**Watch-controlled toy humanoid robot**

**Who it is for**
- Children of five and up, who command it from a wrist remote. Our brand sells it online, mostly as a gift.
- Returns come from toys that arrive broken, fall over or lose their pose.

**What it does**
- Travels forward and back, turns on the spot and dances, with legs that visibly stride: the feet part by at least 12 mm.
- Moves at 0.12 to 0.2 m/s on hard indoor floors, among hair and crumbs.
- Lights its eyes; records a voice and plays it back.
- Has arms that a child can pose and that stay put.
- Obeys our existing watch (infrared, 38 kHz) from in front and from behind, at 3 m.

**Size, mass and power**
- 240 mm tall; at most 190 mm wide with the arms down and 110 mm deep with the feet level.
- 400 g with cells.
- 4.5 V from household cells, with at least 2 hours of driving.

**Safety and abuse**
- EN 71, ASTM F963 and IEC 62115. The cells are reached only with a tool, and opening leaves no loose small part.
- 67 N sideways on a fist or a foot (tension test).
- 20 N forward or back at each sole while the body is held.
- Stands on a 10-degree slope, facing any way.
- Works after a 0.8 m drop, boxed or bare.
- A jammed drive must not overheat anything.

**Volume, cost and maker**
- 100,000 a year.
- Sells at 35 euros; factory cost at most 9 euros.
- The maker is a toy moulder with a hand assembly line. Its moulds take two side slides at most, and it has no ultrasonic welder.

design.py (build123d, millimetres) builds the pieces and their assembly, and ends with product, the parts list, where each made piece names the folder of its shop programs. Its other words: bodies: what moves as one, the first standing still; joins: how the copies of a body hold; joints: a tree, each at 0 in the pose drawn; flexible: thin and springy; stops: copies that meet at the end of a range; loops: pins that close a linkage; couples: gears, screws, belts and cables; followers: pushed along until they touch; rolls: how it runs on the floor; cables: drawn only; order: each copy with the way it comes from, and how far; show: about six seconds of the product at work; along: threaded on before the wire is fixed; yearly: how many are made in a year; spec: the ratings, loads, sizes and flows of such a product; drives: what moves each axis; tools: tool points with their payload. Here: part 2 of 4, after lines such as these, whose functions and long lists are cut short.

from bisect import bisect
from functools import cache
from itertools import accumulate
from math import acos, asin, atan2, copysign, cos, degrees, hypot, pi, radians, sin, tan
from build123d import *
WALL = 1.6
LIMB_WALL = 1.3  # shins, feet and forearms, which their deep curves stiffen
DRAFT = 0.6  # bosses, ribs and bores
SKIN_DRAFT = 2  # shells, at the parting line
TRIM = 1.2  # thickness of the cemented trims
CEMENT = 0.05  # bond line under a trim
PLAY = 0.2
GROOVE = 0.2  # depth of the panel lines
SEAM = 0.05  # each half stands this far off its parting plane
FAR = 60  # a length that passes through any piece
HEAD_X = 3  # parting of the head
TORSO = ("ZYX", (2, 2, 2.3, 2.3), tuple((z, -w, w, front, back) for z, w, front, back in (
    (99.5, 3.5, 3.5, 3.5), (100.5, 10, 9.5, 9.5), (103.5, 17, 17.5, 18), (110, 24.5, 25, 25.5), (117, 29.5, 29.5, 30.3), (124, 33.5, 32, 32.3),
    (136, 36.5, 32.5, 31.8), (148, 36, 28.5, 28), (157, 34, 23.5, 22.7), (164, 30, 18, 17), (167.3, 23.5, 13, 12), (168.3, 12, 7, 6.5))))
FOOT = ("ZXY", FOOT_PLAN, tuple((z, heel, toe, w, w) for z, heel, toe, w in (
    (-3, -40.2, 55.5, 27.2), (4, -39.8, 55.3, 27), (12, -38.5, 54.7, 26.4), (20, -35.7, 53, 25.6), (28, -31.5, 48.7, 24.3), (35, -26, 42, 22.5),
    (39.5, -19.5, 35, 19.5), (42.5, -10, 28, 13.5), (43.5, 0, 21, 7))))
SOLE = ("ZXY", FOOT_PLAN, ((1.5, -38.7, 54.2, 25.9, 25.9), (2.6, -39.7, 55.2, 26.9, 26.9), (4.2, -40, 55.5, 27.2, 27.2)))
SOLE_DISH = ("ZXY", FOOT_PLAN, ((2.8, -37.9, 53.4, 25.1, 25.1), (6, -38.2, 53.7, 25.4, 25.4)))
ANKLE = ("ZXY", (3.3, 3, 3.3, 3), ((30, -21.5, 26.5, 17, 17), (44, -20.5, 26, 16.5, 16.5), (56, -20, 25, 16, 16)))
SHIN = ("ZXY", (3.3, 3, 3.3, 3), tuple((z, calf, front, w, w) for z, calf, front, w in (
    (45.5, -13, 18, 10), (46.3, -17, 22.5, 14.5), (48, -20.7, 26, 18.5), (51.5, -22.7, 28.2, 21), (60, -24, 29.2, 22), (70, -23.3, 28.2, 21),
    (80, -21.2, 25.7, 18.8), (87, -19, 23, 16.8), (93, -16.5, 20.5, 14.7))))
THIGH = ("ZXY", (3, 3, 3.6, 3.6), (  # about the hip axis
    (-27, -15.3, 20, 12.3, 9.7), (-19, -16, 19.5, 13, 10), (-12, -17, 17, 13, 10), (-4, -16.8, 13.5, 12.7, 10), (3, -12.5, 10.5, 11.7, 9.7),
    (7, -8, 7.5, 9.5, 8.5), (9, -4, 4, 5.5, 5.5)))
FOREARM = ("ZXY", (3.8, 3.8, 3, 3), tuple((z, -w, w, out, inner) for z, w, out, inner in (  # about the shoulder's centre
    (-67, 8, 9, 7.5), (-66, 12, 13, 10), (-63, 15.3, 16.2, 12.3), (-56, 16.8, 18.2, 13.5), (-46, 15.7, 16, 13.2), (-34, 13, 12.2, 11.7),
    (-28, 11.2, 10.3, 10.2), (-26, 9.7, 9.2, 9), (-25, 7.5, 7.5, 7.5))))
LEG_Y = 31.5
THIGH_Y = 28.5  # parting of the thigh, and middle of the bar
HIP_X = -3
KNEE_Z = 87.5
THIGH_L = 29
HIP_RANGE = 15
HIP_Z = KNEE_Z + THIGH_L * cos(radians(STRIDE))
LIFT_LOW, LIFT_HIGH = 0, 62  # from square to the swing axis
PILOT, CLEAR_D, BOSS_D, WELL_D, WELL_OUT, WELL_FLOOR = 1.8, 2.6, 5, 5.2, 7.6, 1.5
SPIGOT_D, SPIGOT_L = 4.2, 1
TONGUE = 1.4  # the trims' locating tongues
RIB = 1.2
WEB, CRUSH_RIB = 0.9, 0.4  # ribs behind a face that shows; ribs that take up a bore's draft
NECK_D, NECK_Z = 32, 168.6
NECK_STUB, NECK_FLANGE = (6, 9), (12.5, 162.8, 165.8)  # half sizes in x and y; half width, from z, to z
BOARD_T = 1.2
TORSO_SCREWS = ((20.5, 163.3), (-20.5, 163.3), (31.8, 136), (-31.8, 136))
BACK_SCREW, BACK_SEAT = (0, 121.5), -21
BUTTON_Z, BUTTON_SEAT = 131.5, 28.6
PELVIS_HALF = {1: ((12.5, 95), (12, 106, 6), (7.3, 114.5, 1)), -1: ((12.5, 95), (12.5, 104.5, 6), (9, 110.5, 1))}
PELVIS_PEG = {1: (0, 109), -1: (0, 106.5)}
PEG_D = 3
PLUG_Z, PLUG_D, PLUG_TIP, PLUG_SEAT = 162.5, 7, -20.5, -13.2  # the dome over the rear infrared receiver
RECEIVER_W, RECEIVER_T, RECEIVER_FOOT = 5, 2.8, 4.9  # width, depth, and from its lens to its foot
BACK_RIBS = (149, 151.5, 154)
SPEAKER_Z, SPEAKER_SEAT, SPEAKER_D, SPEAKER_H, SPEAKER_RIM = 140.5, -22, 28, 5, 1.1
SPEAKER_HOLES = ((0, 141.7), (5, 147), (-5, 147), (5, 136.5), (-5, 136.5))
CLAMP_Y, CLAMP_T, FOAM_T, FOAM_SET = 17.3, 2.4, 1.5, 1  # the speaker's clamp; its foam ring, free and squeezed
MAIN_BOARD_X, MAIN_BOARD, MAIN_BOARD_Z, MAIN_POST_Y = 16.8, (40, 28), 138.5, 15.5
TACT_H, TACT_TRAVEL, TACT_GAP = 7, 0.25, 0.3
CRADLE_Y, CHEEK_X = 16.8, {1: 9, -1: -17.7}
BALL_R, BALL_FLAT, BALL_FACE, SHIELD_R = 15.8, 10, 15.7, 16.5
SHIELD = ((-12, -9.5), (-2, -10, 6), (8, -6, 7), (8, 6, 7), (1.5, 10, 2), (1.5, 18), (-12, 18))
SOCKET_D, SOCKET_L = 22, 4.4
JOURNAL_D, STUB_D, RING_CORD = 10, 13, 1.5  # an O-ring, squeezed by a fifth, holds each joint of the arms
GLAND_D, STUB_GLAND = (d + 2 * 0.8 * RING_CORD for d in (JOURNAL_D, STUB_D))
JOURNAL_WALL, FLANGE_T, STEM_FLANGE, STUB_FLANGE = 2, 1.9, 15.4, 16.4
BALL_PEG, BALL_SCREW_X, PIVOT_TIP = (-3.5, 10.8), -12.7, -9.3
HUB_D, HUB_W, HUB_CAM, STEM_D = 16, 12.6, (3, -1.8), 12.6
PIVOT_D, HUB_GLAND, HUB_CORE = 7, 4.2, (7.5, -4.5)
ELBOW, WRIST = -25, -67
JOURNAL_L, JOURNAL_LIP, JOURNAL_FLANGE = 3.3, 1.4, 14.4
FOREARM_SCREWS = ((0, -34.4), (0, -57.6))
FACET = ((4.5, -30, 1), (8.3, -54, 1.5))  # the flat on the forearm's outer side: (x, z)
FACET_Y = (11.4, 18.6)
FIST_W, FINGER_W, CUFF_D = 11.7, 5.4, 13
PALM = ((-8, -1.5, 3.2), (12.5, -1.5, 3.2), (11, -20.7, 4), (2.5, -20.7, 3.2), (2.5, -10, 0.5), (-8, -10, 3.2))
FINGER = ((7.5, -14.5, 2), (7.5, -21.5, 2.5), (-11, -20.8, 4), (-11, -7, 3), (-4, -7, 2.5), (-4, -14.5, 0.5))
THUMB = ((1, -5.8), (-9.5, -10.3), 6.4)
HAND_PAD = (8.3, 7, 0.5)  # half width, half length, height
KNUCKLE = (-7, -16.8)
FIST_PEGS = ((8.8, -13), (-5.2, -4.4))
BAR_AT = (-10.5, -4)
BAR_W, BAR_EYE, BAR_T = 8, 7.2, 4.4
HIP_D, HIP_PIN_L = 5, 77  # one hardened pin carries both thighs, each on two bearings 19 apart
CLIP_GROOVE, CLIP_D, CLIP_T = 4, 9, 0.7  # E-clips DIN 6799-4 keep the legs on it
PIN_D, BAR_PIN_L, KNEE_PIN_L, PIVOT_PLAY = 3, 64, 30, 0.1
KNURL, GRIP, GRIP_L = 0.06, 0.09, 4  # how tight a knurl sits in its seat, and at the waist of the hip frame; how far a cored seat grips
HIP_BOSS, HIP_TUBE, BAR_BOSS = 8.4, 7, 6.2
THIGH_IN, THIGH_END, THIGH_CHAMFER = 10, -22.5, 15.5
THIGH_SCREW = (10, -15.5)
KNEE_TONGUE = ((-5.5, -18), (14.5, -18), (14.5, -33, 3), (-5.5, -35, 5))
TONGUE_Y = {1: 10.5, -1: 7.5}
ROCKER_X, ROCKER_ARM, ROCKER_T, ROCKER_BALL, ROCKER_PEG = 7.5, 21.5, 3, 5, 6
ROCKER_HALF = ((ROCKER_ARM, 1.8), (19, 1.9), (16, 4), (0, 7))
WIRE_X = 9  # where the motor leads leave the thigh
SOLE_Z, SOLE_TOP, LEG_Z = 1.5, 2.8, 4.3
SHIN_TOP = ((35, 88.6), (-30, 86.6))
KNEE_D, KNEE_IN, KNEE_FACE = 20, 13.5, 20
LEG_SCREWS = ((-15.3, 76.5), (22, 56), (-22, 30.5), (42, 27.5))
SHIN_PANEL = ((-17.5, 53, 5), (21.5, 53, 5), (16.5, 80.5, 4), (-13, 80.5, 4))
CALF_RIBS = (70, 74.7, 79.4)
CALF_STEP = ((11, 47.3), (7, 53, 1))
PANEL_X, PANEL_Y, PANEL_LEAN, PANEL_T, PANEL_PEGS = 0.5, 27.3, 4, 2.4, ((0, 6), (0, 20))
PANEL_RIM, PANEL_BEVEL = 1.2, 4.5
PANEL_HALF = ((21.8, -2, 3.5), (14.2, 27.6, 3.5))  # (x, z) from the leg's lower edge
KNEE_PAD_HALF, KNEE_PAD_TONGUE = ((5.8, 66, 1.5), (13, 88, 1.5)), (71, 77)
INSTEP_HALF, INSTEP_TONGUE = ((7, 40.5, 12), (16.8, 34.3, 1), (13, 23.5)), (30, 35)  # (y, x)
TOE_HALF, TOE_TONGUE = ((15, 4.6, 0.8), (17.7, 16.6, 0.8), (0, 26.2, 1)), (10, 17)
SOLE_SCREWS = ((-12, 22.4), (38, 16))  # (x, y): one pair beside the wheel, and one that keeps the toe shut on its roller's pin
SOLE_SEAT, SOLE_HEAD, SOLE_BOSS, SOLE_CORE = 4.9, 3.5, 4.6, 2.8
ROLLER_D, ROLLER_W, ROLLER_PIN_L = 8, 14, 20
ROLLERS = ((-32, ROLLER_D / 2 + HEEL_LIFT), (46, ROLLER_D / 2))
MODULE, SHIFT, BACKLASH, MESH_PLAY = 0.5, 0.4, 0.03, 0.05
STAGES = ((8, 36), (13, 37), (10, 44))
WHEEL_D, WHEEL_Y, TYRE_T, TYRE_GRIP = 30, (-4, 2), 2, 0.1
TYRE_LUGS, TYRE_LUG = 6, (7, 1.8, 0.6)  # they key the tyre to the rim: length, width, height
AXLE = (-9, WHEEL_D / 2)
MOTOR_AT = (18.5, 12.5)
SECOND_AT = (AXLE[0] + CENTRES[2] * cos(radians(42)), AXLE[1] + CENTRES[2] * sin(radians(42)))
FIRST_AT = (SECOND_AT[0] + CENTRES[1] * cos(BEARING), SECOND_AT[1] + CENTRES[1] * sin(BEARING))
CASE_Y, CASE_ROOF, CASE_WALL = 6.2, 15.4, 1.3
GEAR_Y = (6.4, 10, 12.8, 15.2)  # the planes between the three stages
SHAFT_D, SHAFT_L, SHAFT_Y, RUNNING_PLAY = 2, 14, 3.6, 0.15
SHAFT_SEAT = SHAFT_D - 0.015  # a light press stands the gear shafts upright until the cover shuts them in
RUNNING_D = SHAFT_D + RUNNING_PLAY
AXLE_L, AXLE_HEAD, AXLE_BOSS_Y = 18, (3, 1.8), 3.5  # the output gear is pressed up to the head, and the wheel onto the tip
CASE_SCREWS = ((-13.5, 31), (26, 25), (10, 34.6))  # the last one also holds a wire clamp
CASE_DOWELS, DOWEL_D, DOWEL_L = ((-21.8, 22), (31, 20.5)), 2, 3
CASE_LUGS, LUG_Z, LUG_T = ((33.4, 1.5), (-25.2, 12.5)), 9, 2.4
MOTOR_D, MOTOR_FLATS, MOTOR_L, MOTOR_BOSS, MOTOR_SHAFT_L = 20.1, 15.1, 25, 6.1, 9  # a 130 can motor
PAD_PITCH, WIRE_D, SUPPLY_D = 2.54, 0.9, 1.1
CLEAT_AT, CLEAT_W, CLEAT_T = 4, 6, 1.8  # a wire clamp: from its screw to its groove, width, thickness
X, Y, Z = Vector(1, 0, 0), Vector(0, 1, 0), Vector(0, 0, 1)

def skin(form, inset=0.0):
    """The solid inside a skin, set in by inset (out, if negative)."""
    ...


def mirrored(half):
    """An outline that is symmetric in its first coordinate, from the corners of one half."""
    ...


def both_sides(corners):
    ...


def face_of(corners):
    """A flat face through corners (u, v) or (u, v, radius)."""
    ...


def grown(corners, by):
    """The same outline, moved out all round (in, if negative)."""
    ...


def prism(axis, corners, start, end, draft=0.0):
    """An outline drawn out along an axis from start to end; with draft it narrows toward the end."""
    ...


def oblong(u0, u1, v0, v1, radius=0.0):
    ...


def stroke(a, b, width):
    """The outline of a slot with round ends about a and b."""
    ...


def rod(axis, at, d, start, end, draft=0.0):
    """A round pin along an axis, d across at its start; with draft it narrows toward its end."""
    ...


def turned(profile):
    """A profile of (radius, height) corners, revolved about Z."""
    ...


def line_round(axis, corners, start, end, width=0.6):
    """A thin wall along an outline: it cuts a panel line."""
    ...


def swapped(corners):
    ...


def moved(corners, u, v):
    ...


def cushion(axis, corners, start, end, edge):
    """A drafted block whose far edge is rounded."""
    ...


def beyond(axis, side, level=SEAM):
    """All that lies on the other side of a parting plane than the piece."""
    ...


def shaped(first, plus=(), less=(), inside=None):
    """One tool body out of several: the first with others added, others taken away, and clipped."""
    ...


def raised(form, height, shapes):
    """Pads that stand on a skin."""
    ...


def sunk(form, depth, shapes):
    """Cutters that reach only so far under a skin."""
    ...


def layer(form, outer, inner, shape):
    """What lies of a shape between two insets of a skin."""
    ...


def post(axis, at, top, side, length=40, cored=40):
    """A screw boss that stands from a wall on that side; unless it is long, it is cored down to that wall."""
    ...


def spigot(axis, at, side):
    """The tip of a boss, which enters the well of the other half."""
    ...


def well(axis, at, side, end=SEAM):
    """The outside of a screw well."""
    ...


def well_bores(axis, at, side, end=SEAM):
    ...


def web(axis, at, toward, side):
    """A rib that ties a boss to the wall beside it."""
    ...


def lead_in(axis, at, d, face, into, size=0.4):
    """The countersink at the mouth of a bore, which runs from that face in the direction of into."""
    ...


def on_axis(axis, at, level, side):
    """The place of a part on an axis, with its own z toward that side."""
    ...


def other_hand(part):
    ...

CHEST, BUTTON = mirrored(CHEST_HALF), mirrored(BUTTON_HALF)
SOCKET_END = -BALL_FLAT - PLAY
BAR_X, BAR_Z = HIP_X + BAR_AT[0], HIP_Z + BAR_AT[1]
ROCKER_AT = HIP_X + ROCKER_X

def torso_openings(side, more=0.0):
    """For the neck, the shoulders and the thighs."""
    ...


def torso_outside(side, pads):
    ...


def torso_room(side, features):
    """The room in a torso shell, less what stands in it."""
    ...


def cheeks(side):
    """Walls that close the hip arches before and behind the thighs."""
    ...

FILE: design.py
def make_torso_front():
    board_face = MAIN_BOARD_X + BOARD_T
    breast = mirrored([(7, 119, 3), (19, 131, 3), (13, 143, 3), (10.5, 148.5, 1)])
    arm_trims = both_sides([(23.5, 159.5, 0.8), (23, 150, 2), (28.5, 141, 0.8), (31, 143, 0.8), (26.3, 150.7, 2), (26.3, 159.5, 0.8)])
    pills = both_sides(stroke((19.7, 137.8), (22.2, 133.8), 4))
    button_seat = prism("X", oblong(-13, 13, BUTTON_Z - 6, BUTTON_Z + 6, 1), BUTTON_SEAT, FAR)
    peg_socket = shaped(rod("X", (0, HIP_Z), ROCKER_PEG + 3, ROCKER_AT + ROCKER_T / 2 + PLAY, FAR, -DRAFT), less=rod("X", (0, HIP_Z), ROCKER_PEG + 0.2, 0, FAR, DRAFT))
    features = [button_seat, peg_socket, *cheeks(1), *(post("X", at, 0, 1) for at in TORSO_SCREWS), *(web("X", at, (at[0], 4 * (at[1] - 140)), 1) for at in TORSO_SCREWS),
                *(post("X", (way * MAIN_POST_Y, BUTTON_Z), board_face, 1) for way in (1, -1))]
    with BuildPart() as shell:
        add(torso_outside(1, [prism("X", c, 5, FAR) for c in (breast, *arm_trims)]))
        add(raised(TORSO, 0.9, [prism("X", c, 5, FAR) for c in pills]))
        add(torso_room(1, features), mode=Mode.SUBTRACT)
        add([spigot("X", at, 1) for at in TORSO_SCREWS])
        add(sunk(TORSO, 0.6, prism("X", CHEST, HEAD_X + NECK_STUB[0] + 1.5, FAR)), mode=Mode.SUBTRACT)
        lines = [*both_sides(stroke((21, 123.7), (23.7, 127), 1.8)), *both_sides(stroke((11.3, 132), (18.5, 133.6), 0.6)), *both_sides(stroke((25, 133), (28, 126.5), 0.6))]
        add(sunk(TORSO, GROOVE, [prism("X", c, 5, FAR) for c in lines]), mode=Mode.SUBTRACT)
        add(sunk(TORSO, -0.3, [rod("X", (way * (19.8 + 1.15 * k), 137.6 - 1.8 * k), 1.1, 5, FAR) for way in (1, -1) for k in range(3)]), mode=Mode.SUBTRACT)
        add([prism("X", BUTTON, BUTTON_SEAT - 1, FAR), rod("X", PELVIS_PEG[1], PEG_D + PLAY, 15, FAR), *torso_openings(1)], mode=Mode.SUBTRACT)
    return shell.part


RECEIVER_BACK = PLUG_SEAT + RIB + RECEIVER_T
PLUG_FOOT = PLUG_Z - RECEIVER_FOOT


def plug_bore(more=0.0):
    return rod("X", (0, PLUG_Z), PLUG_D + 0.3 + 2 * more, RECEIVER_BACK + 0.1 + more, -FAR, -0.5)


def tube_ways(more=0.0):
    """The hip frame's tubes slide in along these."""
    return [prism("Y", grown([(x, z - 0.01, 0.001), (10, z - 0.4), (10, z + 0.4), (x, z + 0.01, 0.001)], d / 2 + 0.14 + more), -20 - more, 20 + more)
            for x, z, d in ((HIP_X, HIP_Z, HIP_BOSS), (BAR_X, BAR_Z, HIP_TUBE))]


def make_torso_rear():
    half, guide, floor, rim = RECEIVER_W / 2 + 0.1, PLUG_D / 2 + PLAY + RIB, PLUG_FOOT - 0.7, SPEAKER_SEAT + SPEAKER_RIM
    channel = shaped(prism("X", oblong(-half - RIB, half + RIB, floor - RIB, PLUG_Z - 1.2), RECEIVER_BACK, -30, -DRAFT), plus=rod("X", (0, PLUG_Z), 2 * guide, PLUG_SEAT, -30, -DRAFT),
                     less=prism("X", oblong(-half, half, floor, 170), PLUG_SEAT - 0.02, 1, -DRAFT))  # it holds the rear receiver
    ring = shaped(rod("X", (0, SPEAKER_Z), SPEAKER_D + 2.6, rim - 0.1, -40, -1),
                  less=[rod("X", (0, SPEAKER_Z), SPEAKER_D + 0.15, SPEAKER_SEAT, rim, -SKIN_DRAFT), rod("X", (0, SPEAKER_Z), SPEAKER_D - 2, SPEAKER_SEAT, -41, 1.5)])
    cradles = [shaped(prism("X", oblong(way * CRADLE_Y - RIB / 2, way * CRADLE_Y + RIB / 2, 95, HIP_Z + 11), 0, -40, -DRAFT), less=tube_ways()) for way in (1, -1)]
    features = [channel, ring, *cradles, *cheeks(-1), well("X", BACK_SCREW, -1, -BACK_SEAT - SPIGOT_L), *(well("X", at, -1, 0) for at in TORSO_SCREWS),
                *(post("X", (way * CLAMP_Y, SPEAKER_Z), rim + FOAM_SET, -1) for way in (1, -1))]
    pads = [oblong(-7.7, 7.7, 126.3, 156.5, 2), *(c for z in BACK_RIBS for c in both_sides(oblong(24.3, 29.3, z, z + 1.5)))]
    with BuildPart() as shell:
        add(torso_outside(-1, [rod("X", (0, PLUG_Z - 0.3), PLUG_D + 3, -12, -FAR), *(prism("X", c, -5, -FAR) for c in pads)]))
        add(raised(TORSO, 0.9, prism("X", stroke((-4.3, 151.5), (4.3, 151.5), 1.4), -5, -FAR)))
        add(torso_room(-1, features), mode=Mode.SUBTRACT)
        back_line = both_sides([(8.2, 135.2), (22.3, 136.3), (27.7, 140.4), (25.1, 148.5), (24.5, 148.5), (27, 140.7), (22.1, 136.9), (8.2, 135.8)])
        add(sunk(TORSO, GROOVE, [prism("X", c, -5, -FAR) for c in back_line]), mode=Mode.SUBTRACT)
        add([bore for at in TORSO_SCREWS for bore in well_bores("X", at, -1)], mode=Mode.SUBTRACT)
        add([rod("X", BACK_SCREW, WELL_D, BACK_SEAT - WELL_FLOOR, -FAR, -DRAFT), rod("X", BACK_SCREW, CLEAR_D, BACK_SEAT + 2, BACK_SEAT - 3),
             rod("X", BACK_SCREW, BOSS_D + PLAY, BACK_SEAT, BACK_SEAT + 2, -SKIN_DRAFT)], mode=Mode.SUBTRACT)
        add([rod("X", at, 1.5, SPEAKER_SEAT - 2, -FAR) for at in SPEAKER_HOLES], mode=Mode.SUBTRACT)
        add([plug_bore(), rod("X", PELVIS_PEG[-1], PEG_D + PLAY, -12, -FAR), *torso_openings(-1)], mode=Mode.SUBTRACT)
        add(tube_ways()[1], mode=Mode.SUBTRACT)
    return shell.part


def make_chest_plate():
    with BuildPart() as plate:
        add(layer(TORSO, -0.6, 0.6 - CEMENT, prism("X", grown(CHEST, -0.15), HEAD_X + NECK_STUB[0] + 1.7, FAR)))
        add(rod("Z", (HEAD_X, 0), NECK_D + 0.6, NECK_Z - 0.2, 175), mode=Mode.SUBTRACT)
    return plate.part


def make_record_button():
    edge, back = grown(BUTTON, -PLAY), BUTTON_SEAT - RIB
    with BuildPart() as button:
        add(shaped(prism("X", edge, back, back + 10, 1), inside=skin(TORSO, -1.2)))
        add(prism("X", oblong(-11.8, 11.8, BUTTON_Z - 3.5, BUTTON_Z + 4.5, 1), back, BUTTON_SEAT))  # flange
        add(shaped(prism("X", grown(edge, -RIB), back - 1, back + 10, 1), inside=skin(TORSO, 0.3)), mode=Mode.SUBTRACT)
        add(shaped(rod("X", (0, BUTTON_Z), 2.6, MAIN_BOARD_X + BOARD_T + TACT_H + TACT_GAP, FAR, -DRAFT), inside=skin(TORSO, -0.3)))
    return button.part


def pelvis_trim(side):
    with BuildPart() as trim:
        add(layer(TORSO, -CEMENT - TRIM, -CEMENT, prism("X", mirrored(PELVIS_HALF[side]), side * SEAM, side * FAR)))
        add(layer(TORSO, -0.6, WALL, rod("X", PELVIS_PEG[side], PEG_D, side * 10, side * FAR)))
        if side > 0:
            add(sunk(TORSO, -TRIM + GROOVE, [prism("X", stroke((-4, z), (4, z), 0.7), 5, FAR) for z in (103, 105, 107)]), mode=Mode.SUBTRACT)
    return trim.part


def make_pelvis_trim_front():
    return pelvis_trim(1)


def make_pelvis_trim_rear():
    return pelvis_trim(-1)


def make_nape_plug():
    """A translucent dome, the window of the rear infrared receiver. Its foot bears at z = 0 and its tip points along z; y is up."""
    r, tip = PLUG_D / 2, PLUG_SEAT - PLUG_TIP
    with BuildPart() as dome:
        add(turned([(0, tip), (r - 0.07, tip, 3), (r, 0), (r, -RIB), (r - RIB, -RIB), (r - RIB - 0.1, tip - RIB, 1.8), (0, tip - RIB)]))
        add(prism("Z", oblong(-RECEIVER_W / 2, RECEIVER_W / 2, -RECEIVER_FOOT, -r + RIB - 0.1), 0, -RIB))  # its foot keeps it in
    return dome.part


def make_speaker_clamp():
    with BuildPart() as clamp:
        with BuildSketch():
            Circle(SPEAKER_D / 2 + 0.4)
            SlotCenterToCenter(2 * CLAMP_Y, 6.5)
            Circle(SPEAKER_D / 2 - 2, mode=Mode.SUBTRACT)
            with Locations((CLAMP_Y, 0), (-CLAMP_Y, 0)):
                Circle(CLEAR_D / 2, mode=Mode.SUBTRACT)
        extrude(amount=CLAMP_T)
    return clamp.part


def make_wire_clamp():
    """It lies under a screw's head, and its groove grips a pair of motor leads"""
    with BuildPart() as clamp:
        with BuildSketch():
            add(face_of(stroke((0, 0), (CLEAT_AT, 0), CLEAT_W)))
            Circle(CLEAR_D / 2, mode=Mode.SUBTRACT)
        extrude(amount=CLEAT_T)
        add(prism("Y", oblong(CLEAT_AT - WIRE_D - 0.1, CLEAT_AT + WIRE_D + 0.1, -1, WIRE_D - 0.15), -CLEAT_W, CLEAT_W), mode=Mode.SUBTRACT)
    return clamp.part


# Hips
HIP_END, BAR_END = THIGH_Y - THIGH_IN - PLAY, THIGH_Y - BAR_W / 2 - PLAY
FRAME_HOLE = (BACK_SEAT - 1, BACK_SEAT + 7.5)
PEG_CORE = (ROCKER_AT + 7, HIP_X + HIP_D / 2 + WALL)
FRAME_PINS = (((HIP_X, HIP_Z), HIP_D, HIP_BOSS, HIP_END), ((BAR_X, BAR_Z), PIN_D, HIP_TUBE, BAR_END))  # axis, pin, tube, and the tube's end


def make_hip_frame():
    """Each pin is pressed through the waist of its tube. Crush ribs take up the draft of the hip pin's bore, and bear it out to both ends."""
    with BuildPart() as frame:
        plate = [(HIP_X, HIP_Z - 2), (HIP_X - 1, HIP_Z + 3), (BACK_SEAT + 8, BACK_SCREW[1] + 1), (BACK_SEAT + 2, BACK_SCREW[1]), (BACK_SEAT + 2, HIP_Z + 1), (BAR_X, BAR_Z - 2)]
        add(prism("Y", plate, -1, 1))
        for way in (1, -1):
            add([rod("Y", at, tube, way * end, 0, -DRAFT) for at, _, tube, end in FRAME_PINS])
            add(prism("Y", stroke((HIP_X, HIP_Z), (BAR_X, BAR_Z), WALL + 0.2), 0, way * (CRADLE_Y - 0.9), DRAFT))  # it lies between the cradles
        add(rod("X", BACK_SCREW, BOSS_D, BACK_SEAT, FRAME_HOLE[1] + RIB))
        add([rod("X", (0, HIP_Z), ROCKER_PEG + 1.4, HIP_X + 1, ROCKER_AT - ROCKER_T / 2 - 0.1), rod("X", (0, HIP_Z), ROCKER_PEG, HIP_X + 2, ROCKER_AT + 6)])
        chamfer(frame.edges().sort_by(Axis.X)[-1], 0.5)
        for at, d, _, end in FRAME_PINS:
            waist = (d - GRIP) / 2
            mouth = waist + end * tan(radians(0.5))
            ribs = [Rot(0, 0, turn) * prism("Z", oblong(-CRUSH_RIB / 2, CRUSH_RIB / 2, d / 2, d), -end, end) for turn in (0, 120, 240)] * (d == HIP_D)
            bore = shaped(turned([(0, end), (mouth, end), (waist, 0), (mouth, -end), (0, -end)]), less=ribs)
            add([on_axis("Y", at, 0, 1) * bore, *(lead_in("Y", at, d, way * end, -way, 0.5) for way in (1, -1))], mode=Mode.SUBTRACT)
        add([rod("X", BACK_SCREW, PILOT, *FRAME_HOLE, DRAFT), rod("X", (0, HIP_Z), CLEAR_D, *PEG_CORE, DRAFT)], mode=Mode.SUBTRACT)
    return frame.part

def make_leg_rocker():
    with BuildPart() as rocker:
        with BuildSketch(Plane.YZ):
            add(face_of(mirrored([*((y, -z) for y, z in ROCKER_HALF[::-1]), *ROCKER_HALF])))
            Circle(ROCKER_PEG / 2 + 0.1, mode=Mode.SUBTRACT)
        extrude(amount=ROCKER_T / 2, both=True)
        with Locations((0, ROCKER_ARM, 0), (0, -ROCKER_ARM, 0)):
            Sphere(ROCKER_BALL / 2, rotation=(0, 90, 0))
    return rocker.part


# Arms. Handed pieces are drawn for the left side
def arm_slot(more=0.0):
    """What the stem's neck sweeps in the ball: its ends are the stops of the lift."""
    r, ends = STEM_D / 2 + 0.05 + more, [(20 * sin(radians(a)), -20 * cos(radians(a))) for a in (LIFT_LOW, LIFT_HIGH)]
    return shaped([Rot(a, 0, 0) * rod("Z", (0, 0), 2 * r, -9.5, -20) for a in (LIFT_LOW, LIFT_HIGH)],
                  plus=prism("X", [*ends, *((y / 2, z / 2) for y, z in ends[::-1])], -r - 0.02, r + 0.02))


def ball(side, radius, inset=0.0):
    """Half a sphere, with a flat toward the torso and one on its face."""
    return shaped(Rot(0, 90, 0) * Solid.make_sphere(radius - inset), inside=prism("X", oblong(inset - BALL_FLAT, 20, -20, 20), -side * (1 + inset), side * (BALL_FACE - 0.8 - inset), 1))


STUB_END = SOCKET_END - SOCKET_L - 0.25


def journal(d, flange, start, end, thick=TONGUE):
    """A pivot along z with a flange at its end; the flange is tapered for draft."""
    on = copysign(1, end - start)
    return turned([(0, start), (d / 2, start), (d / 2, end), (flange / 2, end + on * 0.1), (flange / 2, end + on * (thick - 0.15)), (0, end + on * (thick + 0.15))])


def stub_bore(more=0.0):
    return rod("Y", (0, 0), STUB_D - 2 * (JOURNAL_WALL - more), -7.5, STUB_END - 3)


def shoulder_half(side):
    bosses = [rod("X", (0, 0), PIVOT_D + 2 if side > 0 else JOURNAL_D, side * (HUB_GLAND + 0.15), side * 20, -DRAFT), rod("X", BALL_PEG, 4.2, 0, side * 20, -DRAFT)]
    if side < 0:  # ribs keep the friction ring in the hub
        bosses += [Rot(turn, 0, 0) * prism("X", oblong(-RIB / 2, RIB / 2, -GLAND_D / 2, GLAND_D / 2), -HUB_W / 2 - 0.15, -20, -DRAFT) for turn in (0, 90)]
    with BuildPart() as half:
        add(ball(side, BALL_R))
        add(shaped(prism("X", SHIELD, -20, 20), inside=ball(side, SHIELD_R)))
        add([rod("X", (0, 0), d, side * 12, side * x) for d, x in ((14.5, BALL_FACE - 0.4), (10.5, BALL_FACE))])
        add(Rot(90, 0, 0) * journal(STUB_D, STUB_FLANGE, BALL_FLAT - 1, -STUB_END, FLANGE_T))
        add(beyond("X", side), mode=Mode.SUBTRACT)
        add(shaped(ball(side, BALL_R, WALL), less=bosses), mode=Mode.SUBTRACT)
        add([arm_slot(), stub_bore()], mode=Mode.SUBTRACT)
        if side > 0:  # the screw draws the pivot's tip onto the floor of the other half
            add([rod("X", (0, 0), PIVOT_D, HUB_W / 2, PIVOT_TIP, DRAFT), rod("X", BALL_PEG, 2, 1, -2.5)])
            add(rod("X", (0, 0), PILOT, PIVOT_TIP, BALL_FACE - 5.5, 0.5), mode=Mode.SUBTRACT)
            add(prism("X", stroke((0, 0), (0, 4.2), 0.6), BALL_FACE - GROOVE, 20), mode=Mode.SUBTRACT)  # the tick on the cap
        else:
            add([rod("X", (0, 0), PIVOT_D, -3, PIVOT_TIP, DRAFT), rod("X", (0, 0), CLEAR_D, -5, -20, -DRAFT), rod("X", (0, 0), WELL_D - 0.2, BALL_SCREW_X, -20, -1),
                 rod("X", BALL_PEG, 2.2, 0, -7, DRAFT)], mode=Mode.SUBTRACT)
    return half.part


@cache
def make_shoulder_front_left():
    return shoulder_half(1)


@cache
def make_shoulder_rear_left():
    return shoulder_half(-1)


def make_shoulder_front_right():
    return other_hand(make_shoulder_front_left())


def make_shoulder_rear_right():
    return other_hand(make_shoulder_rear_left())


JOURNAL_END = ELBOW - JOURNAL_L - 0.1


def stem_core():
    return rod("Z", (0, 0), JOURNAL_D - 2 * JOURNAL_WALL, JOURNAL_END - FLANGE_T - 1, -HUB_D / 2, DRAFT)


def make_arm_stem():
    r, hub = STEM_D / 2, stroke((0, 0), HUB_CAM, HUB_D)
    with BuildPart() as stem:
        add([prism("X", hub, 0, way * HUB_W / 2, 1) for way in (1, -1)])
        add(turned([(0, -6.5), (r - 1.5, -6.5), (r, -13), (r, -16.8), (r + 0.8, -17.5, 0.5), (r + 0.8, -20, 0.5), (r - 0.6, -20.3), (r - 0.6, ELBOW + 0.2), (0, ELBOW - 0.1)]))
        add(journal(JOURNAL_D, STEM_FLANGE, ELBOW + 1, JOURNAL_END, FLANGE_T))
        for way in (1, -1):  # bore, coring, and a gland with a lead-in in each face, so that it serves both arms
            add([rod("X", (0, 0), PIVOT_D + 0.15, 0, way * 8, -0.5), rod("X", HUB_CORE, 2.6, way * 0.8, way * 8, -DRAFT)], mode=Mode.SUBTRACT)
            gland = turned([(0, HUB_GLAND), (GLAND_D / 2, HUB_GLAND), (GLAND_D / 2, HUB_W / 2 - 0.4), (GLAND_D / 2 + 0.4, HUB_W / 2 + 0.4), (0, HUB_W / 2 + 0.4)])
            spokes = [prism("Z", stroke((-6, turn * 6), (6, -turn * 6), RIB), 0, HUB_GLAND, DRAFT) for turn in (1, -1)]
            pockets = shaped(rod("Z", (0, 0), GLAND_D - 0.2, HUB_GLAND + 0.1, 0.8, 1), less=[rod("Z", (0, 0), PIVOT_D + 2.5, 0, HUB_GLAND, 1), *spokes])
            add(Rot(0, 90 * way, 0) * shaped(gland, plus=pockets), mode=Mode.SUBTRACT)
        add(stem_core(), mode=Mode.SUBTRACT)
    return stem.part


def forearm_bores(more=0.0):
    """A lip for each journal, and behind it the gland of its friction ring."""
    bore, gland, lip = (JOURNAL_D + 0.3) / 2 + more, GLAND_D / 2 + more, JOURNAL_LIP - more
    profile = [(0, -1), (bore, -1), (bore, lip - 0.1), (gland, lip), (gland, JOURNAL_L + 1), (0, JOURNAL_L + 1)]
    return [turned([(r, end - way * depth) for r, depth in profile]) for end, way in ((ELBOW, 1), (WRIST, -1))]


def forearm_facet():
    """A flat with bevelled flanks, which run out in the skin."""
    (_, top, _), (_, low, _) = FACET
    up = Vector(0, FACET_Y[0] - FACET_Y[1], top - low).normalized()
    flat = Plane((0, FACET_Y[0], top), x_dir=-X, z_dir=up.cross(X))
    outline = mirrored([(x, (z - top) / up.Z, radius) for x, z, radius in FACET])
    return Solid.make_loft([flat.offset(-depth) * face_of(grown(outline, depth)).outer_wire() for depth in (3, 0)], ruled=True)


def forearm_half(side):
    seats = [prism("Y", oblong(-20, 20, *sorted((end + way, end - way * JOURNAL_L))), -side, side * 25, DRAFT) for end, way in ((ELBOW, 1), (WRIST, -1))]
    bosses = [post("Y", at, 0, 1) if side > 0 else well("Y", at, -1, 0) for at in FOREARM_SCREWS]
    with BuildPart() as half:
        add(skin(FOREARM))
        if side > 0:
            add(forearm_facet())
        add(beyond("Y", side), mode=Mode.SUBTRACT)
        add(shaped(skin(FOREARM, LIMB_WALL), less=seats + bosses), mode=Mode.SUBTRACT)
        add(forearm_bores(), mode=Mode.SUBTRACT)
        if side > 0:
            add([spigot("Y", at, 1) for at in FOREARM_SCREWS])
        else:
            add([bore for at in FOREARM_SCREWS for bore in well_bores("Y", at, -1)], mode=Mode.SUBTRACT)
    return half.part


def make_forearm_outer():
    return forearm_half(1)


def make_forearm_inner():
    return forearm_half(-1)


def fist_blocks(side, inset=0.0):
    """Palm, two fingers and, in front, the thumb; with an inset, their rooms."""
    blocks = [(PALM, FIST_W, 2.6), (FINGER, FINGER_W, 1.1), (grown(FINGER, -0.8), 2 * FINGER_W, 1.2)] + [(stroke(*THUMB), FIST_W + 3.3, 1.6)] * (side > 0)
    if inset:
        return [cushion("X", grown(outline, -inset), -side, side * (depth - inset), edge - inset) for outline, depth, edge in blocks]
    return [cushion("X", outline, -side * 0.5, side * depth, edge) for outline, depth, edge in blocks]


def wrist_bore(more=0.0):
    return rod("Z", (0, 0), JOURNAL_D - 2 * (WALL - more), 6, -4)


def fist_half(side):
    collar, lean = CUFF_D / 2, degrees(atan2(PALM[1][0] - PALM[2][0], PALM[1][1] - PALM[2][1]))
    with BuildPart() as half:
        add(fist_blocks(side))
        add(rod("X", KNUCKLE, 4.4, side * 10, side * (2 * FINGER_W + 0.7)))
        boss = turned([(0, 1), (4.3, 0.75), (4.3, 0.5), (6.5, 0.35), (6.5, -0.7), (0, -0.7)])  # the rings on the back of the hand
        half_w, half_l, high = HAND_PAD
        back = Pos(0, (PALM[1][0] + PALM[2][0]) / 2, (PALM[1][1] + PALM[2][1]) / 2) * Rot(-lean, 0, 0)
        add(back * prism("X", oblong(-1, high, -half_l, half_l), -side * 0.5, side * half_w, 1.5))
        add(back * Pos(0, high, 0) * Rot(-90, 0, 0) * boss)
        add([turned([(0, -2.2), (collar, -2.2), (collar, -0.2), (0, 0.1)]), journal(JOURNAL_D, JOURNAL_FLANGE, -1, JOURNAL_L + 0.1)])
        add(beyond("X", side), mode=Mode.SUBTRACT)
        add(shaped(fist_blocks(side, TONGUE), plus=wrist_bore(), less=[rod("X", at, 4, -side * 2, side * 20, -DRAFT) for at in FIST_PEGS]), mode=Mode.SUBTRACT)
        if side > 0:
            add([rod("X", at, 2.14, 0, 8, DRAFT) for at in FIST_PEGS], mode=Mode.SUBTRACT)
        else:
            add([rod("X", at, 2, -1, 3) for at in FIST_PEGS])
    return half.part


@cache
def make_fist_front_left():
    return fist_half(1)


@cache
def make_fist_rear_left():
    return fist_half(-1)


def make_fist_front_right():
    return other_hand(make_fist_front_left())


def make_fist_rear_right():
    return other_hand(make_fist_rear_left())


# Thighs and legs. Handed pieces are drawn for the left side, where the outer half lies toward +y
BAR_SWEEP = [(BAR_AT[0] * cos(a) - BAR_AT[1] * sin(a), BAR_AT[0] * sin(a) + BAR_AT[1] * cos(a)) for a in (radians(-HIP_RANGE), radians(HIP_RANGE))]
ROCKER_SLOT = oblong(ROCKER_X - ROCKER_BALL / 2 - 0.3, ROCKER_X + ROCKER_BALL / 2 + 0.5, -ROCKER_BALL / 2 - 0.05, ROCKER_BALL / 2 + 0.05, 0.5)
SLOT_FLOOR = ROCKER_ARM + ROCKER_BALL / 2 + 0.6 - THIGH_Y
WIRE_WAY, PIVOT_BORE, HIP_BORE = 3.6, PIN_D + PIVOT_PLAY, HIP_D + PIVOT_PLAY
CLIP_ROOM = CLIP_T / 2 + 0.1


def rocker_pocket(more=0.0):
    return prism("Y", grown(ROCKER_SLOT, more), SLOT_FLOOR + more, -THIGH_IN - 2, -DRAFT)


def thigh_openings(more=0.0):
    """Where the bar, the wires and the hip pin's clip pass; and the notch whose lower end stops the hip on the frame's tube."""
    def sweep(d, start, end):
        x, z = BAR_SWEEP[0]
        mouth = oblong(-25, x + 0.5, BAR_SWEEP[1][1] + 0.6 - more, z + d / 2 + 0.1 + more)
        path = [(*at, 0.01) for at in (BAR_SWEEP[0], (BAR_AT[0] - 0.6, BAR_AT[1] - 0.2), BAR_SWEEP[1])]
        return shaped(prism("Y", grown(path, d / 2 + more), start, end), plus=prism("Y", mouth, start, end))
    half = BAR_W / 2 + PLAY + more
    return [sweep(BAR_EYE + 1, -half, half), sweep(HIP_TUBE + 0.14, 0, -20),
            prism("Y", oblong(-14.2 - more, KNEE_TONGUE[0][0] - 0.3 + more, -30, THIGH_END + 3), -half, half),
            rod("Z", (WIRE_X, 0), WIRE_WAY + 2 * more, -30, -40), prism("Z", oblong(1.5 - more, 6 + more, -3.5 - more, 1 + more, 1), HIP_BOSS / 2 + 0.4, 14),
            prism("Z", grown(oblong(-CLIP_D / 2, CLIP_D / 2, -CLIP_ROOM, CLIP_ROOM), PLAY + more), HIP_BOSS / 2 + 0.6, 14)]


def thigh_body(side, inset=0.0):
    start = -side * (1 + inset)
    tongue = prism("Y", grown(KNEE_TONGUE, -inset), start, side * (TONGUE_Y[side] - inset), 1)
    upper = prism("Y", grown([(-30, THIGH_END), (THIGH_CHAMFER, THIGH_END), (30, THIGH_END + 30 - THIGH_CHAMFER), (30, 20), (-30, 20)], -inset), start, side * 20, 1)
    return shaped(shaped(skin(THIGH, inset), inside=upper), plus=[tongue, prism("Y", oblong(-3.5, 12.5, -24, -15), start, side * 5, 1)] if inset else tongue)


def thigh_half(side):
    features = [prism("Y", oblong(-7, HIP_TUBE / 2, -THIGH_L - 7, HIP_TUBE / 2 - THIGH_L, 3.4), 0, side * 20, -DRAFT), post("Y", THIGH_SCREW, 0, 1) if side > 0 else well("Y", THIGH_SCREW, -1, 0)]
    features.append(rod("Y", (0, 0), HIP_BOSS, side * CLIP_ROOM, side * 20, -DRAFT))
    if side > 0:  # a rib keeps the bar on its pin
        features.append(prism("Y", stroke(*BAR_SWEEP, RIB), BAR_W / 2, 20, -0.5))
    else:
        features.append(prism("Y", oblong(2, ROCKER_X + 7, -ROCKER_BALL / 2 - WALL, ROCKER_BALL / 2 + WALL), SLOT_FLOOR + RIB, -20, -DRAFT))
    with BuildPart() as half:
        add(thigh_body(side))
        if side > 0:
            add(rod("Y", (0, 0), 10.3, 9.8, 13.3, 6))
            add(rod("Y", (0, 0), 7, 13, 14).cut(rod("Y", (0, 0), 5.6, 13, 14)), mode=Mode.SUBTRACT)
        add(beyond("Y", side), mode=Mode.SUBTRACT)
        add(shaped(thigh_body(side, WALL), less=features), mode=Mode.SUBTRACT)
        add([*thigh_openings(), rod("Y", (0, -THIGH_L), PIVOT_BORE, side * (TONGUE_Y[side] + 0.5), -side, -DRAFT)], mode=Mode.SUBTRACT)
        if side > 0:
            add(spigot("Y", THIGH_SCREW, 1))
            add(rod("Y", (0, 0), HIP_BORE - 0.03, HIP_PIN_L / 2 - THIGH_Y + 1, 0, -0.5), mode=Mode.SUBTRACT)
        else:
            add([*well_bores("Y", THIGH_SCREW, -1), rod("Y", (0, 0), HIP_BORE - 0.01, -THIGH_IN - 0.5, 0, -0.5), lead_in("Y", (0, 0), HIP_BORE, -THIGH_IN, 1, 0.5), rocker_pocket()], mode=Mode.SUBTRACT)
    return half.part


@cache
def make_thigh_outer_left():
    return thigh_half(1)


@cache
def make_thigh_inner_left():
    return thigh_half(-1)


def make_thigh_outer_right():
    return other_hand(make_thigh_outer_left())


def make_thigh_inner_right():
    return other_hand(make_thigh_inner_left())


def make_leg_bar():
    """A T section between two eyes."""
    with BuildPart() as bar:
        for way in (1, -1):
            add([rod("Y", (0, z), BAR_EYE, 0, way * BAR_W / 2, 1) for z in (0, -THIGH_L)])
            add(prism("Y", oblong(0.2, BAR_T / 2, -THIGH_L, 0), 0, way * (BAR_W / 2 - 0.3), 1))
        add(prism("Y", oblong(-BAR_T / 2, 1, -THIGH_L, 0), -1, 1))
        add([rod("Y", (0, z), PIVOT_BORE, 0, way * BAR_W, -DRAFT) for z in (0, -THIGH_L) for way in (1, -1)], mode=Mode.SUBTRACT)
        add([lead_in("Y", (0, z), PIVOT_BORE, way * BAR_W / 2, -way, 0.6) for z in (0, -THIGH_L) for way in (1, -1)], mode=Mode.SUBTRACT)
    return bar.part


PANEL = mirrored(PANEL_HALF)
BAR_LOW = (BAR_AT[0], KNEE_Z + BAR_AT[1])
THIGH_OFF = THIGH_Y - LEG_Y


def panel_y(z):
    return PANEL_Y - (z - LEG_Z) * tan(radians(PANEL_LEAN))


def blister(side, inset=0.0):
    """The flat on the foot's side that carries a panel, with its ledge above."""
    outline = moved(mirrored([(PANEL_HALF[0][0] + 0.3, -6), (PANEL_HALF[1][0] - 2.7, 36)]), PANEL_X, LEG_Z)
    section = [(-10, -4), (panel_y(-4), -4), (panel_y(32.5), 32.5, 3), (22.8, 37, 5), (14, 41), (-10, 41)]
    return shaped(prism("Y", grown(outline, -inset), side * 30, side * 10, -1), inside=prism("X", grown([(side * c[0], *c[1:]) for c in section], -inset), -30, 30))


def leg_body(side, inset=0.0):
    """Foot, ankle and shin in one."""
    return shaped(skin(FOOT, inset), plus=[skin(ANKLE, inset), skin(SHIN, inset), blister(side, inset)])


def tongue_slots(more=0.0):
    half = (TONGUE + PLAY) / 2 + more
    return [*(prism("X", oblong(-half, half, low - more, high + more), start, FAR) for (low, high), start in ((KNEE_PAD_TONGUE, 20), (TOE_TONGUE, 48))),
            prism("Z", oblong(INSTEP_TONGUE[0] - more, INSTEP_TONGUE[1] + more, -half, half), 34, 45)]


def sole_holes(side):
    """The pilots of the sole's screws, and a hole that cores the toe's boss where it meets the wall."""
    toe_x, toe_y = SOLE_SCREWS[-1]
    holes = [*((x, y, PILOT, 0.3) for x, y in SOLE_SCREWS), (toe_x, toe_y + (SOLE_BOSS + SOLE_CORE) / 2, SOLE_CORE, DRAFT)]
    return [rod("Z", (x, side * y), d, SOLE_SEAT - 3, SOLE_SEAT + 7.2, draft) for x, y, d, draft in holes]


def knee_disc(side, inset=0.0):
    r, face = KNEE_D / 2 - inset, KNEE_FACE - inset
    profile = [(0, KNEE_IN - inset), (r, KNEE_IN - inset), (r - 0.1, face - 1.3), (r - 1.4, face), (0, face)]
    return on_axis("Y", (0, KNEE_Z), 0, side) * turned(profile)


def leg_half(side):
    pin_end = side * (KNEE_PIN_L / 2 + PLAY)
    pivots = (((0, KNEE_Z), THIGH_OFF + side * (TONGUE_Y[side] + PLAY)), (BAR_LOW, THIGH_OFF + side * (BAR_W / 2 + PLAY)))
    features = [*(post("Y", at, 0, 1) if side > 0 else well("Y", at, -1, 0) for at in LEG_SCREWS), rod("Y", BAR_LOW, BAR_BOSS, pivots[1][1], side * 30, -DRAFT),
                *(prism("Y", oblong(x - SOLE_BOSS / 2, x + SOLE_BOSS / 2, SOLE_SEAT + 0.04, SOLE_SEAT + 8.4, 0.5), side * (y - SOLE_BOSS / 2), side * 32, -DRAFT) for x, y in SOLE_SCREWS),
                *(prism("Y", oblong(x - RIB / 2, x + RIB / 2, z + SHAFT_D / 2 + 0.05, z + 6), side * (ROLLER_W / 2 + 0.6), side * 30, -DRAFT) for x, z in ROLLERS)]
    if side < 0:  # the well in the toe is joined to the wall beside it
        x, z = LEG_SCREWS[-1]
        features.append(prism("Y", stroke((x, z), (x + 4, z + 3.5), WELL_OUT - 1), -0.6, -30, -DRAFT))
    with BuildPart() as half:
        add(leg_body(side))
        add(raised(SHIN, 0.7, [shaped(prism("Y", SHIN_PANEL, side * 5, side * 30), less=rod("Y", (0, KNEE_Z), KNEE_D + 3, -40, 40)), prism("X", oblong(-7, 7, 66, 90, 2), -15, -30),
                               prism("X", mirrored(CALF_STEP), -10, -30)]))
        add(sunk(SHIN, -0.3, shaped(line_round("Y", grown(SHIN_PANEL, -1.6), side * 5, side * 30), less=rod("Y", (0, KNEE_Z), KNEE_D + 5, -40, 40))), mode=Mode.SUBTRACT)
        add(raised(SHIN, 1.4, [prism("X", oblong(-5, 5, z - 0.9, z + 0.9, 0.5), -15, -30) for z in CALF_RIBS]))
        add(raised(FOOT, 0.7, prism("X", oblong(-9, 9, 0, 20, 1.5), -30, -45)))
        add(beyond("Y", side), mode=Mode.SUBTRACT)
        add(shaped(leg_body(side, LIMB_WALL), less=features), mode=Mode.SUBTRACT)
        add([beyond("Z", 1, LEG_Z), prism("Y", [*SHIN_TOP, (-30, 110), (35, 110)], -40, 40)], mode=Mode.SUBTRACT)
        add(knee_disc(side))
        add(shaped(knee_disc(side, WALL), less=rod("Y", BAR_LOW, BAR_BOSS + 0.6, side * 10, side * 25, -DRAFT)), mode=Mode.SUBTRACT)
        add(rod("Y", (0, KNEE_Z), HIP_TUBE, pivots[0][1], side * (KNEE_FACE - 1), -DRAFT))
        add(rod("Y", (0, KNEE_Z), 11, side * (KNEE_FACE - 0.4), side * 25).cut(rod("Y", (0, KNEE_Z), 8.4, 0, side * 25)), mode=Mode.SUBTRACT)
        for at, mouth in pivots:  # the knee pins stand in the outer half, and are shut in by the inner one
            add([rod("Y", at, PIN_D - KNURL if side > 0 else PIVOT_BORE, pin_end, -side, -DRAFT), lead_in("Y", at, PIVOT_BORE + 0.2, mouth, side, 0.3)], mode=Mode.SUBTRACT)
        add([*tongue_slots(), *sole_holes(side), *(rod("Y", (x + PANEL_X, z + LEG_Z), PEG_D + 0.3, side * 22, side * 30) for x, z in PANEL_PEGS)], mode=Mode.SUBTRACT)
        if side > 0:
            add([spigot("Y", at, 1) for at in LEG_SCREWS])
        else:
            add([bore for at in LEG_SCREWS for bore in well_bores("Y", at, -1)], mode=Mode.SUBTRACT)
            add(sunk(SHIN, -0.3, line_round("Y", oblong(-8, 5, 58.5, 65), -15, -30, 0.8)), mode=Mode.SUBTRACT)  # frame for the date stamp
    return half.part


@cache
def make_leg_outer_left():
    return leg_half(1)


@cache
def make_leg_inner_left():
    return leg_half(-1)


def make_leg_outer_right():
    return other_hand(make_leg_outer_left())


def make_leg_inner_right():
    return other_hand(make_leg_inner_left())


def trim_tongue(form, axis, span, start):
    outline = oblong(-TONGUE / 2, TONGUE / 2, span[0] + 0.1, span[1] - 0.1)
    return layer(form, -0.6, WALL, prism(axis, outline if axis == "X" else swapped(outline), start, FAR))


def make_knee_pad():
    with BuildPart() as pad:
        add(layer(SHIN, -1.9, -CEMENT, prism("X", mirrored(KNEE_PAD_HALF), 10, FAR)))
        add(trim_tongue(SHIN, "X", KNEE_PAD_TONGUE, 10))
        add(sunk(SHIN, -1.3, prism("X", stroke((-3.7, 79.8), (3.7, 79.8), 2.6), 10, FAR)), mode=Mode.SUBTRACT)
    return pad.part


def make_instep():
    with BuildPart() as instep:
        add(layer(FOOT, -CEMENT - TRIM, -CEMENT, prism("Z", swapped(mirrored(INSTEP_HALF)), 25, FAR)))
        add(skin(ANKLE, -0.3), mode=Mode.SUBTRACT)
        add(trim_tongue(FOOT, "Z", INSTEP_TONGUE, 25))
    return instep.part


def make_toe_cap():
    with BuildPart() as toe:
        add(layer(FOOT, -CEMENT - TRIM, -CEMENT, prism("X", mirrored(TOE_HALF), 30, FAR)))
        add(trim_tongue(FOOT, "X", TOE_TONGUE, 30))
    return toe.part


def make_side_panel():
    """Its back lies at z = 0, and y is up."""
    def bevelled(inset, start, end):
        flat = [(*c[:2], 2.5) for c in grown(PANEL, -PANEL_BEVEL - inset / 3)]
        return Solid.make_loft([Plane.XY.offset(z) * face_of(c).outer_wire() for z, c in ((start, grown(PANEL, -inset)), (end, flat))], ruled=True)
    with BuildPart() as panel:
        add(prism("Z", PANEL, 0, PANEL_RIM))
        add(bevelled(0, PANEL_RIM, PANEL_T))
        add(bevelled(1.6, -0.05, PANEL_T - LIMB_WALL), mode=Mode.SUBTRACT)
        add([rod("Z", at, PEG_D, PANEL_T - LIMB_WALL + 0.2, -WALL) for at in PANEL_PEGS])
        add(prism("Z", stroke((-4.8, 9), (4.8, 9), 3), PANEL_T, PANEL_T - 0.3, 30), mode=Mode.SUBTRACT)
    return panel.part


def make_sole():
    r, half = ROLLER_D / 2, ROLLER_W / 2 + 0.3
    with BuildPart() as sole:
        add(skin(SOLE))
        add(prism("Z", oblong(PANEL_X - 20.5, PANEL_X + 20.5, -PANEL_Y, PANEL_Y, 0.5), LEG_Z - 0.1, SOLE_Z, 3))
        add(skin(SOLE_DISH), mode=Mode.SUBTRACT)
        screws = [(x, way * y) for x, y in SOLE_SCREWS for way in (1, -1)]
        add([rod("Z", at, WELL_OUT - 0.8, SOLE_Z + 1, SOLE_SEAT, 10) for at in screws])
        add([rod("Z", at, BOSS_D, LUG_Z, SOLE_Z + 1, -DRAFT) for at in CASE_LUGS])
        add([prism("Z", oblong(x - 2.6, x + 2.6, -ROLLER_PIN_L / 2 - 1.6, ROLLER_PIN_L / 2 + 1.6), SOLE_Z + 1, z + SHAFT_D / 2 - 0.1) for x, z in ROLLERS])
        for x, z in ROLLERS:
            add([prism("Z", oblong(x - r - 0.5, x + r + 0.5, -half, half, 0.5), 0, 10),
                 prism("Y", stroke((x, z + 0.05), (x, 10), SHAFT_D + 0.1), -ROLLER_PIN_L / 2 - PLAY, ROLLER_PIN_L / 2 + PLAY)], mode=Mode.SUBTRACT)
        add(prism("Z", oblong(AXLE[0] - 10.3, AXLE[0] + 10.3, WHEEL_Y[0] - 0.7, WHEEL_Y[1] + 0.7, 1), 0, 10), mode=Mode.SUBTRACT)
        add([rod("Z", at, d, 0, top) for at in screws for d, top in ((WELL_D - 0.4, SOLE_HEAD), (CLEAR_D, 10))], mode=Mode.SUBTRACT)
        add([rod("Z", at, PILOT, LUG_Z + 0.1, SOLE_TOP, DRAFT) for at in CASE_LUGS], mode=Mode.SUBTRACT)
    return sole.part


def make_roller():
    r, bore, half = ROLLER_D / 2, SHAFT_D / 2 + 0.08, ROLLER_W / 2
    with BuildPart() as roller:
        add(turned([(bore, -half), (r - 0.12, -half, 0.6), (r, 0), (r - 0.12, half, 0.6), (bore, half)]))
    return roller.part


def steel_pin(d, length, head=None):
    """From z = 0 to its length; a head lies under z = 0."""
    r, c = d / 2, d / 10
    foot = [(0, -head[1]), (head[0] / 2, -head[1], 0.3), (head[0] / 2, 0, 0.2), (r, 0)] if head else [(0, 0), (r - c, 0), (r, c)]
    with BuildPart() as pin:
        with BuildSketch(Plane.XZ):
            add(face_of([*foot, (r, length - c), (r - c, length), (0, length)]))
        revolve(axis=Axis.Z)
    return pin.part


CLIP_GROOVES = [(HIP_PIN_L / 2 + way * THIGH_Y - CLIP_T / 2 - 0.03, HIP_PIN_L / 2 + way * THIGH_Y + CLIP_T / 2 + 0.03) for way in (1, -1)]


def make_hip_pin():
    """It has a groove for a clip in each thigh."""
    with BuildPart() as pin:
        add(steel_pin(HIP_D, HIP_PIN_L))
        for z in CLIP_GROOVES:
            add(rod("Z", (0, 0), HIP_D + 1, *z).cut(rod("Z", (0, 0), CLIP_GROOVE, *z)), mode=Mode.SUBTRACT)
    return pin.part


def make_bar_pin():
    return steel_pin(PIN_D, BAR_PIN_L)


def make_knee_pin():
    return steel_pin(PIN_D, KNEE_PIN_L)


def make_axle():
    return steel_pin(SHAFT_D, AXLE_L, AXLE_HEAD)


# Foot drive. Gears, wheel and tyre are drawn about z, which becomes the leg's y
def tip_radius(teeth):
    return MODULE * (teeth / 2 + (0.85 + SHIFT if teeth < 17 else 1.15 - SHIFT))


def gear_face(teeth):
    """Involute teeth of 20 degrees, one of them along x. Pinions are shifted out, wheels in."""
    shift, pressure, pitch = SHIFT if teeth < 17 else -SHIFT, radians(20), MODULE * teeth / 2
    base, root, tip = pitch * cos(pressure), pitch + MODULE * (shift - 1.2), tip_radius(teeth)

    def half_angle(r):
        a = acos(min(base / r, 1))
        return (MODULE * (pi / 2 + 2 * shift * tan(pressure)) - BACKLASH) / (2 * pitch) + tan(pressure) - pressure - tan(a) + a

    def point(k, r, way):
        a = 2 * pi * k / teeth + way * half_angle(r)
        return Vector(r * cos(a), r * sin(a))
    radii, edges = (root, (root + tip) / 2, tip), []
    for k in range(teeth):
        edges += [Edge.make_three_point_arc(*(point(k, r, -1) for r in radii)), Edge.make_line(point(k, tip, -1), point(k, tip, 1)),
                  Edge.make_three_point_arc(*(point(k, r, 1) for r in radii[::-1])), Edge.make_line(point(k, root, 1), point(k + 1, root, -1))]
    return Face(Wire(edges))


def gear(rims, hub, bore, mouth=None):
    """Rims are (teeth, from, to), and the hub is (diameter, from, to); a pressed bore has a lead-in at its mouth."""
    with BuildPart() as part:
        for teeth, start, end in rims:
            extrude(Plane.XY.offset(start) * gear_face(teeth), end - start, dir=Z)
        if hub:
            add(rod("Z", (0, 0), *hub, DRAFT))
        add(rod("Z", (0, 0), bore, 0, FAR), mode=Mode.SUBTRACT)
        if mouth:
            add(lead_in("Z", (0, 0), bore, mouth, -1, 0.3), mode=Mode.SUBTRACT)
    return part.part


def make_first_gear():
    return gear([(STAGES[1][0], GEAR_Y[1] - 0.1, GEAR_Y[2]), (STAGES[0][1], GEAR_Y[2], GEAR_Y[3])], None, RUNNING_D)


def make_second_gear():
    return gear([(STAGES[2][0], GEAR_Y[0], GEAR_Y[1]), (STAGES[1][1], GEAR_Y[1], GEAR_Y[2] - 0.4)], (4.4, GEAR_Y[2] - 0.4, GEAR_Y[3]), RUNNING_D)


def make_output_gear():
    return gear([(STAGES[2][1], GEAR_Y[0], GEAR_Y[1] - 0.6)], (5, GEAR_Y[1] - 0.6, GEAR_Y[3]), SHAFT_D - KNURL, GEAR_Y[3])

def tyre_lugs():
    length, width, high = TYRE_LUG
    r, middle = WHEEL_D / 2 - TYRE_T, sum(WHEEL_Y) / 2
    ridge = turned([(r - 0.5, middle - width / 2), (r + high, middle - width / 2 + 0.2), (r + high, middle + width / 2 - 0.2), (r - 0.5, middle + width / 2)])
    lug = shaped(ridge, inside=prism("Z", oblong(0, WHEEL_D, -length / 2, length / 2), *WHEEL_Y))
    return [Rot(0, 0, 360 * k / TYRE_LUGS) * lug for k in range(TYRE_LUGS)]


def make_wheel():
    """Its bore is blind: the floor stops it on the axle's tip."""
    (low, high), r, bore, middle = WHEEL_Y, WHEEL_D / 2 - TYRE_T, (SHAFT_D - KNURL) / 2, sum(WHEEL_Y) / 2
    hub, floor = AXLE_BOSS_Y - 0.5, GEAR_Y[3] - AXLE_L
    with BuildPart() as wheel:
        add(turned([(0, low), (2.5, low), (2.6, middle - 0.8), (r - 1.3, middle - 0.8), (r - 1.2, low), (r - 0.3, low), (r - 0.03, low + 0.4), (r, middle), (r - 0.03, high - 0.4), (r - 0.3, high),
                    (r - 1.2, high), (r - 1.3, middle + 0.8), (2.6, middle + 0.8), (2.5, hub), (bore + 0.3, hub), (bore, hub - 0.3), (bore, floor), (0, floor)]))
        add(tyre_lugs())
    return wheel.part


def make_tyre():
    """It snaps over the rim's lugs, which drive it and keep it on; it is hardly stretched, and runs at the size drawn."""
    (low, high), r, bore = WHEEL_Y, WHEEL_D / 2, WHEEL_D / 2 - TYRE_T - TYRE_GRIP
    with BuildPart() as tyre:
        add(turned([(bore, low), (r, low, 0.8), (r, high, 0.8), (bore, high)]))
        add(tyre_lugs(), mode=Mode.SUBTRACT)
    return tyre.part


CHAMBERS = ((AXLE, 2 * tip_radius(STAGES[2][1]) + 1.2), (SECOND_AT, 2 * tip_radius(STAGES[1][1]) + 1.2), (FIRST_AT, 2 * tip_radius(STAGES[0][1]) + 1.2), (MOTOR_AT, MOTOR_BOSS - 0.3))


def chambers(more, start, end, draft=0.0):
    return [rod("Y", at, d + 2 * more, start, end, draft) for at, d in CHAMBERS]


def motor_pocket(more, start, end):
    """It has the can's flats, and widens toward its mouth."""
    (x, z), w, h = MOTOR_AT, MOTOR_D / 2 + 0.05 + more, MOTOR_FLATS / 2 + 0.05 + more
    return prism("Y", oblong(x - w, x + w, z - h, z + h, 4.5 + more), start, end, -0.7)


def crush_ribs():
    """They take up the pocket's draft, and grip the can on its flats."""
    (x, z), half, h = MOTOR_AT, CRUSH_RIB / 2, MOTOR_FLATS / 2
    outlines = [oblong(x - half, x + half, *sorted((z + way * h, z + way * (h + 0.7)))) for way in (1, -1)]
    return [prism("Y", outline, CASE_Y - 0.8, CASE_Y - MOTOR_L - 0.5) for outline in outlines]


def case_plate(start, end):
    """The outline in which the two halves meet."""
    (x, z), w, h = MOTOR_AT, MOTOR_D / 2 + CASE_WALL + 0.3, MOTOR_FLATS / 2 + CASE_WALL + 0.3
    ears = [prism("Y", stroke(at, to, BOSS_D + 1), start, end) for at, to in zip(CASE_SCREWS, (AXLE, MOTOR_AT, (CASE_SCREWS[2][0] - 8, CASE_SCREWS[2][1])))]
    ears += [prism("Y", stroke(at, to, DOWEL_D + 2 * RIB + 0.4), start, end) for at, to in zip(CASE_DOWELS, (AXLE, MOTOR_AT))]
    return shaped(chambers(CASE_WALL + 0.4, start, end), plus=[prism("Y", oblong(x - w, x + w, z - h, z + h, 6), start, end), *ears])


def case_lug(at, root, tip, reach):
    """A foot for a screw into the sole; its slot is open toward its tip."""
    x, y = at
    span = sorted((x + copysign(3.4, -reach), x + reach))
    foot = prism("Y", oblong(*span, LUG_Z, LUG_Z + LUG_T), root, y + tip * 2.8, DRAFT)
    back = prism("Y", oblong(*span, LUG_Z - 0.02, LUG_Z + 6), root, root + tip * CASE_WALL)
    return shaped(foot, plus=back, less=prism("Z", stroke(at, (x, y + tip * 9), CLEAR_D), 0, 20))


def make_gear_case():
    back, floor = CASE_Y - CASE_WALL, CASE_Y - MOTOR_L - 0.1
    with BuildPart() as case:
        add(case_plate(back, CASE_Y))
        add(motor_pocket(CASE_WALL, floor - CASE_WALL, CASE_Y - 0.5))
        add([rod("Y", at, 4.6, back + 0.5, end) for at, end in ((AXLE, AXLE_BOSS_Y), (SECOND_AT, SHAFT_Y - 1.1), (FIRST_AT, SHAFT_Y - 1.1))])
        add([on_axis("Y", at, CASE_Y, 1) * turned([(0, -0.5), (DOWEL_D / 2, -0.5), (DOWEL_D / 2, DOWEL_L - 0.8), (DOWEL_D / 2 - 0.4, DOWEL_L), (0, DOWEL_L)]) for at in CASE_DOWELS])
        add(rod("Y", FIRST_AT, 4.4, back, GEAR_Y[1] - 0.3, 1))
        add(case_lug(CASE_LUGS[0], CASE_Y, -1, -5.5))
        add(beyond("Z", 1, SOLE_TOP + 0.05), mode=Mode.SUBTRACT)
        add([shaped(motor_pocket(0, floor, CASE_Y + 0.01), less=crush_ribs()), prism("Y", stroke((MOTOR_AT[0] - 5, MOTOR_AT[1]), (MOTOR_AT[0] + 5, MOTOR_AT[1]), MOTOR_BOSS + 0.4), floor + 1, floor - 3)], mode=Mode.SUBTRACT)
        add([rod("Y", AXLE, RUNNING_D, 0, 12), *(rod("Y", at, CLEAR_D, 0, 12) for at in CASE_SCREWS)], mode=Mode.SUBTRACT)
        for at, mouth in ((SECOND_AT, CASE_Y), (FIRST_AT, GEAR_Y[1] - 0.3)):  # the gear shafts are pressed to the floors of their seats
            add([rod("Y", at, SHAFT_SEAT, SHAFT_Y, 12), lead_in("Y", at, SHAFT_SEAT, mouth, -1, 0.3)], mode=Mode.SUBTRACT)
    return case.part


def gear_gap(more=0.0):
    """Under the output gear, the sole closes the case."""
    return prism("Y", oblong(AXLE[0] - 6 - more, AXLE[0] + 6 + more, 0, 6), CASE_ROOF - 0.01 + more, CASE_Y - 1, -1)
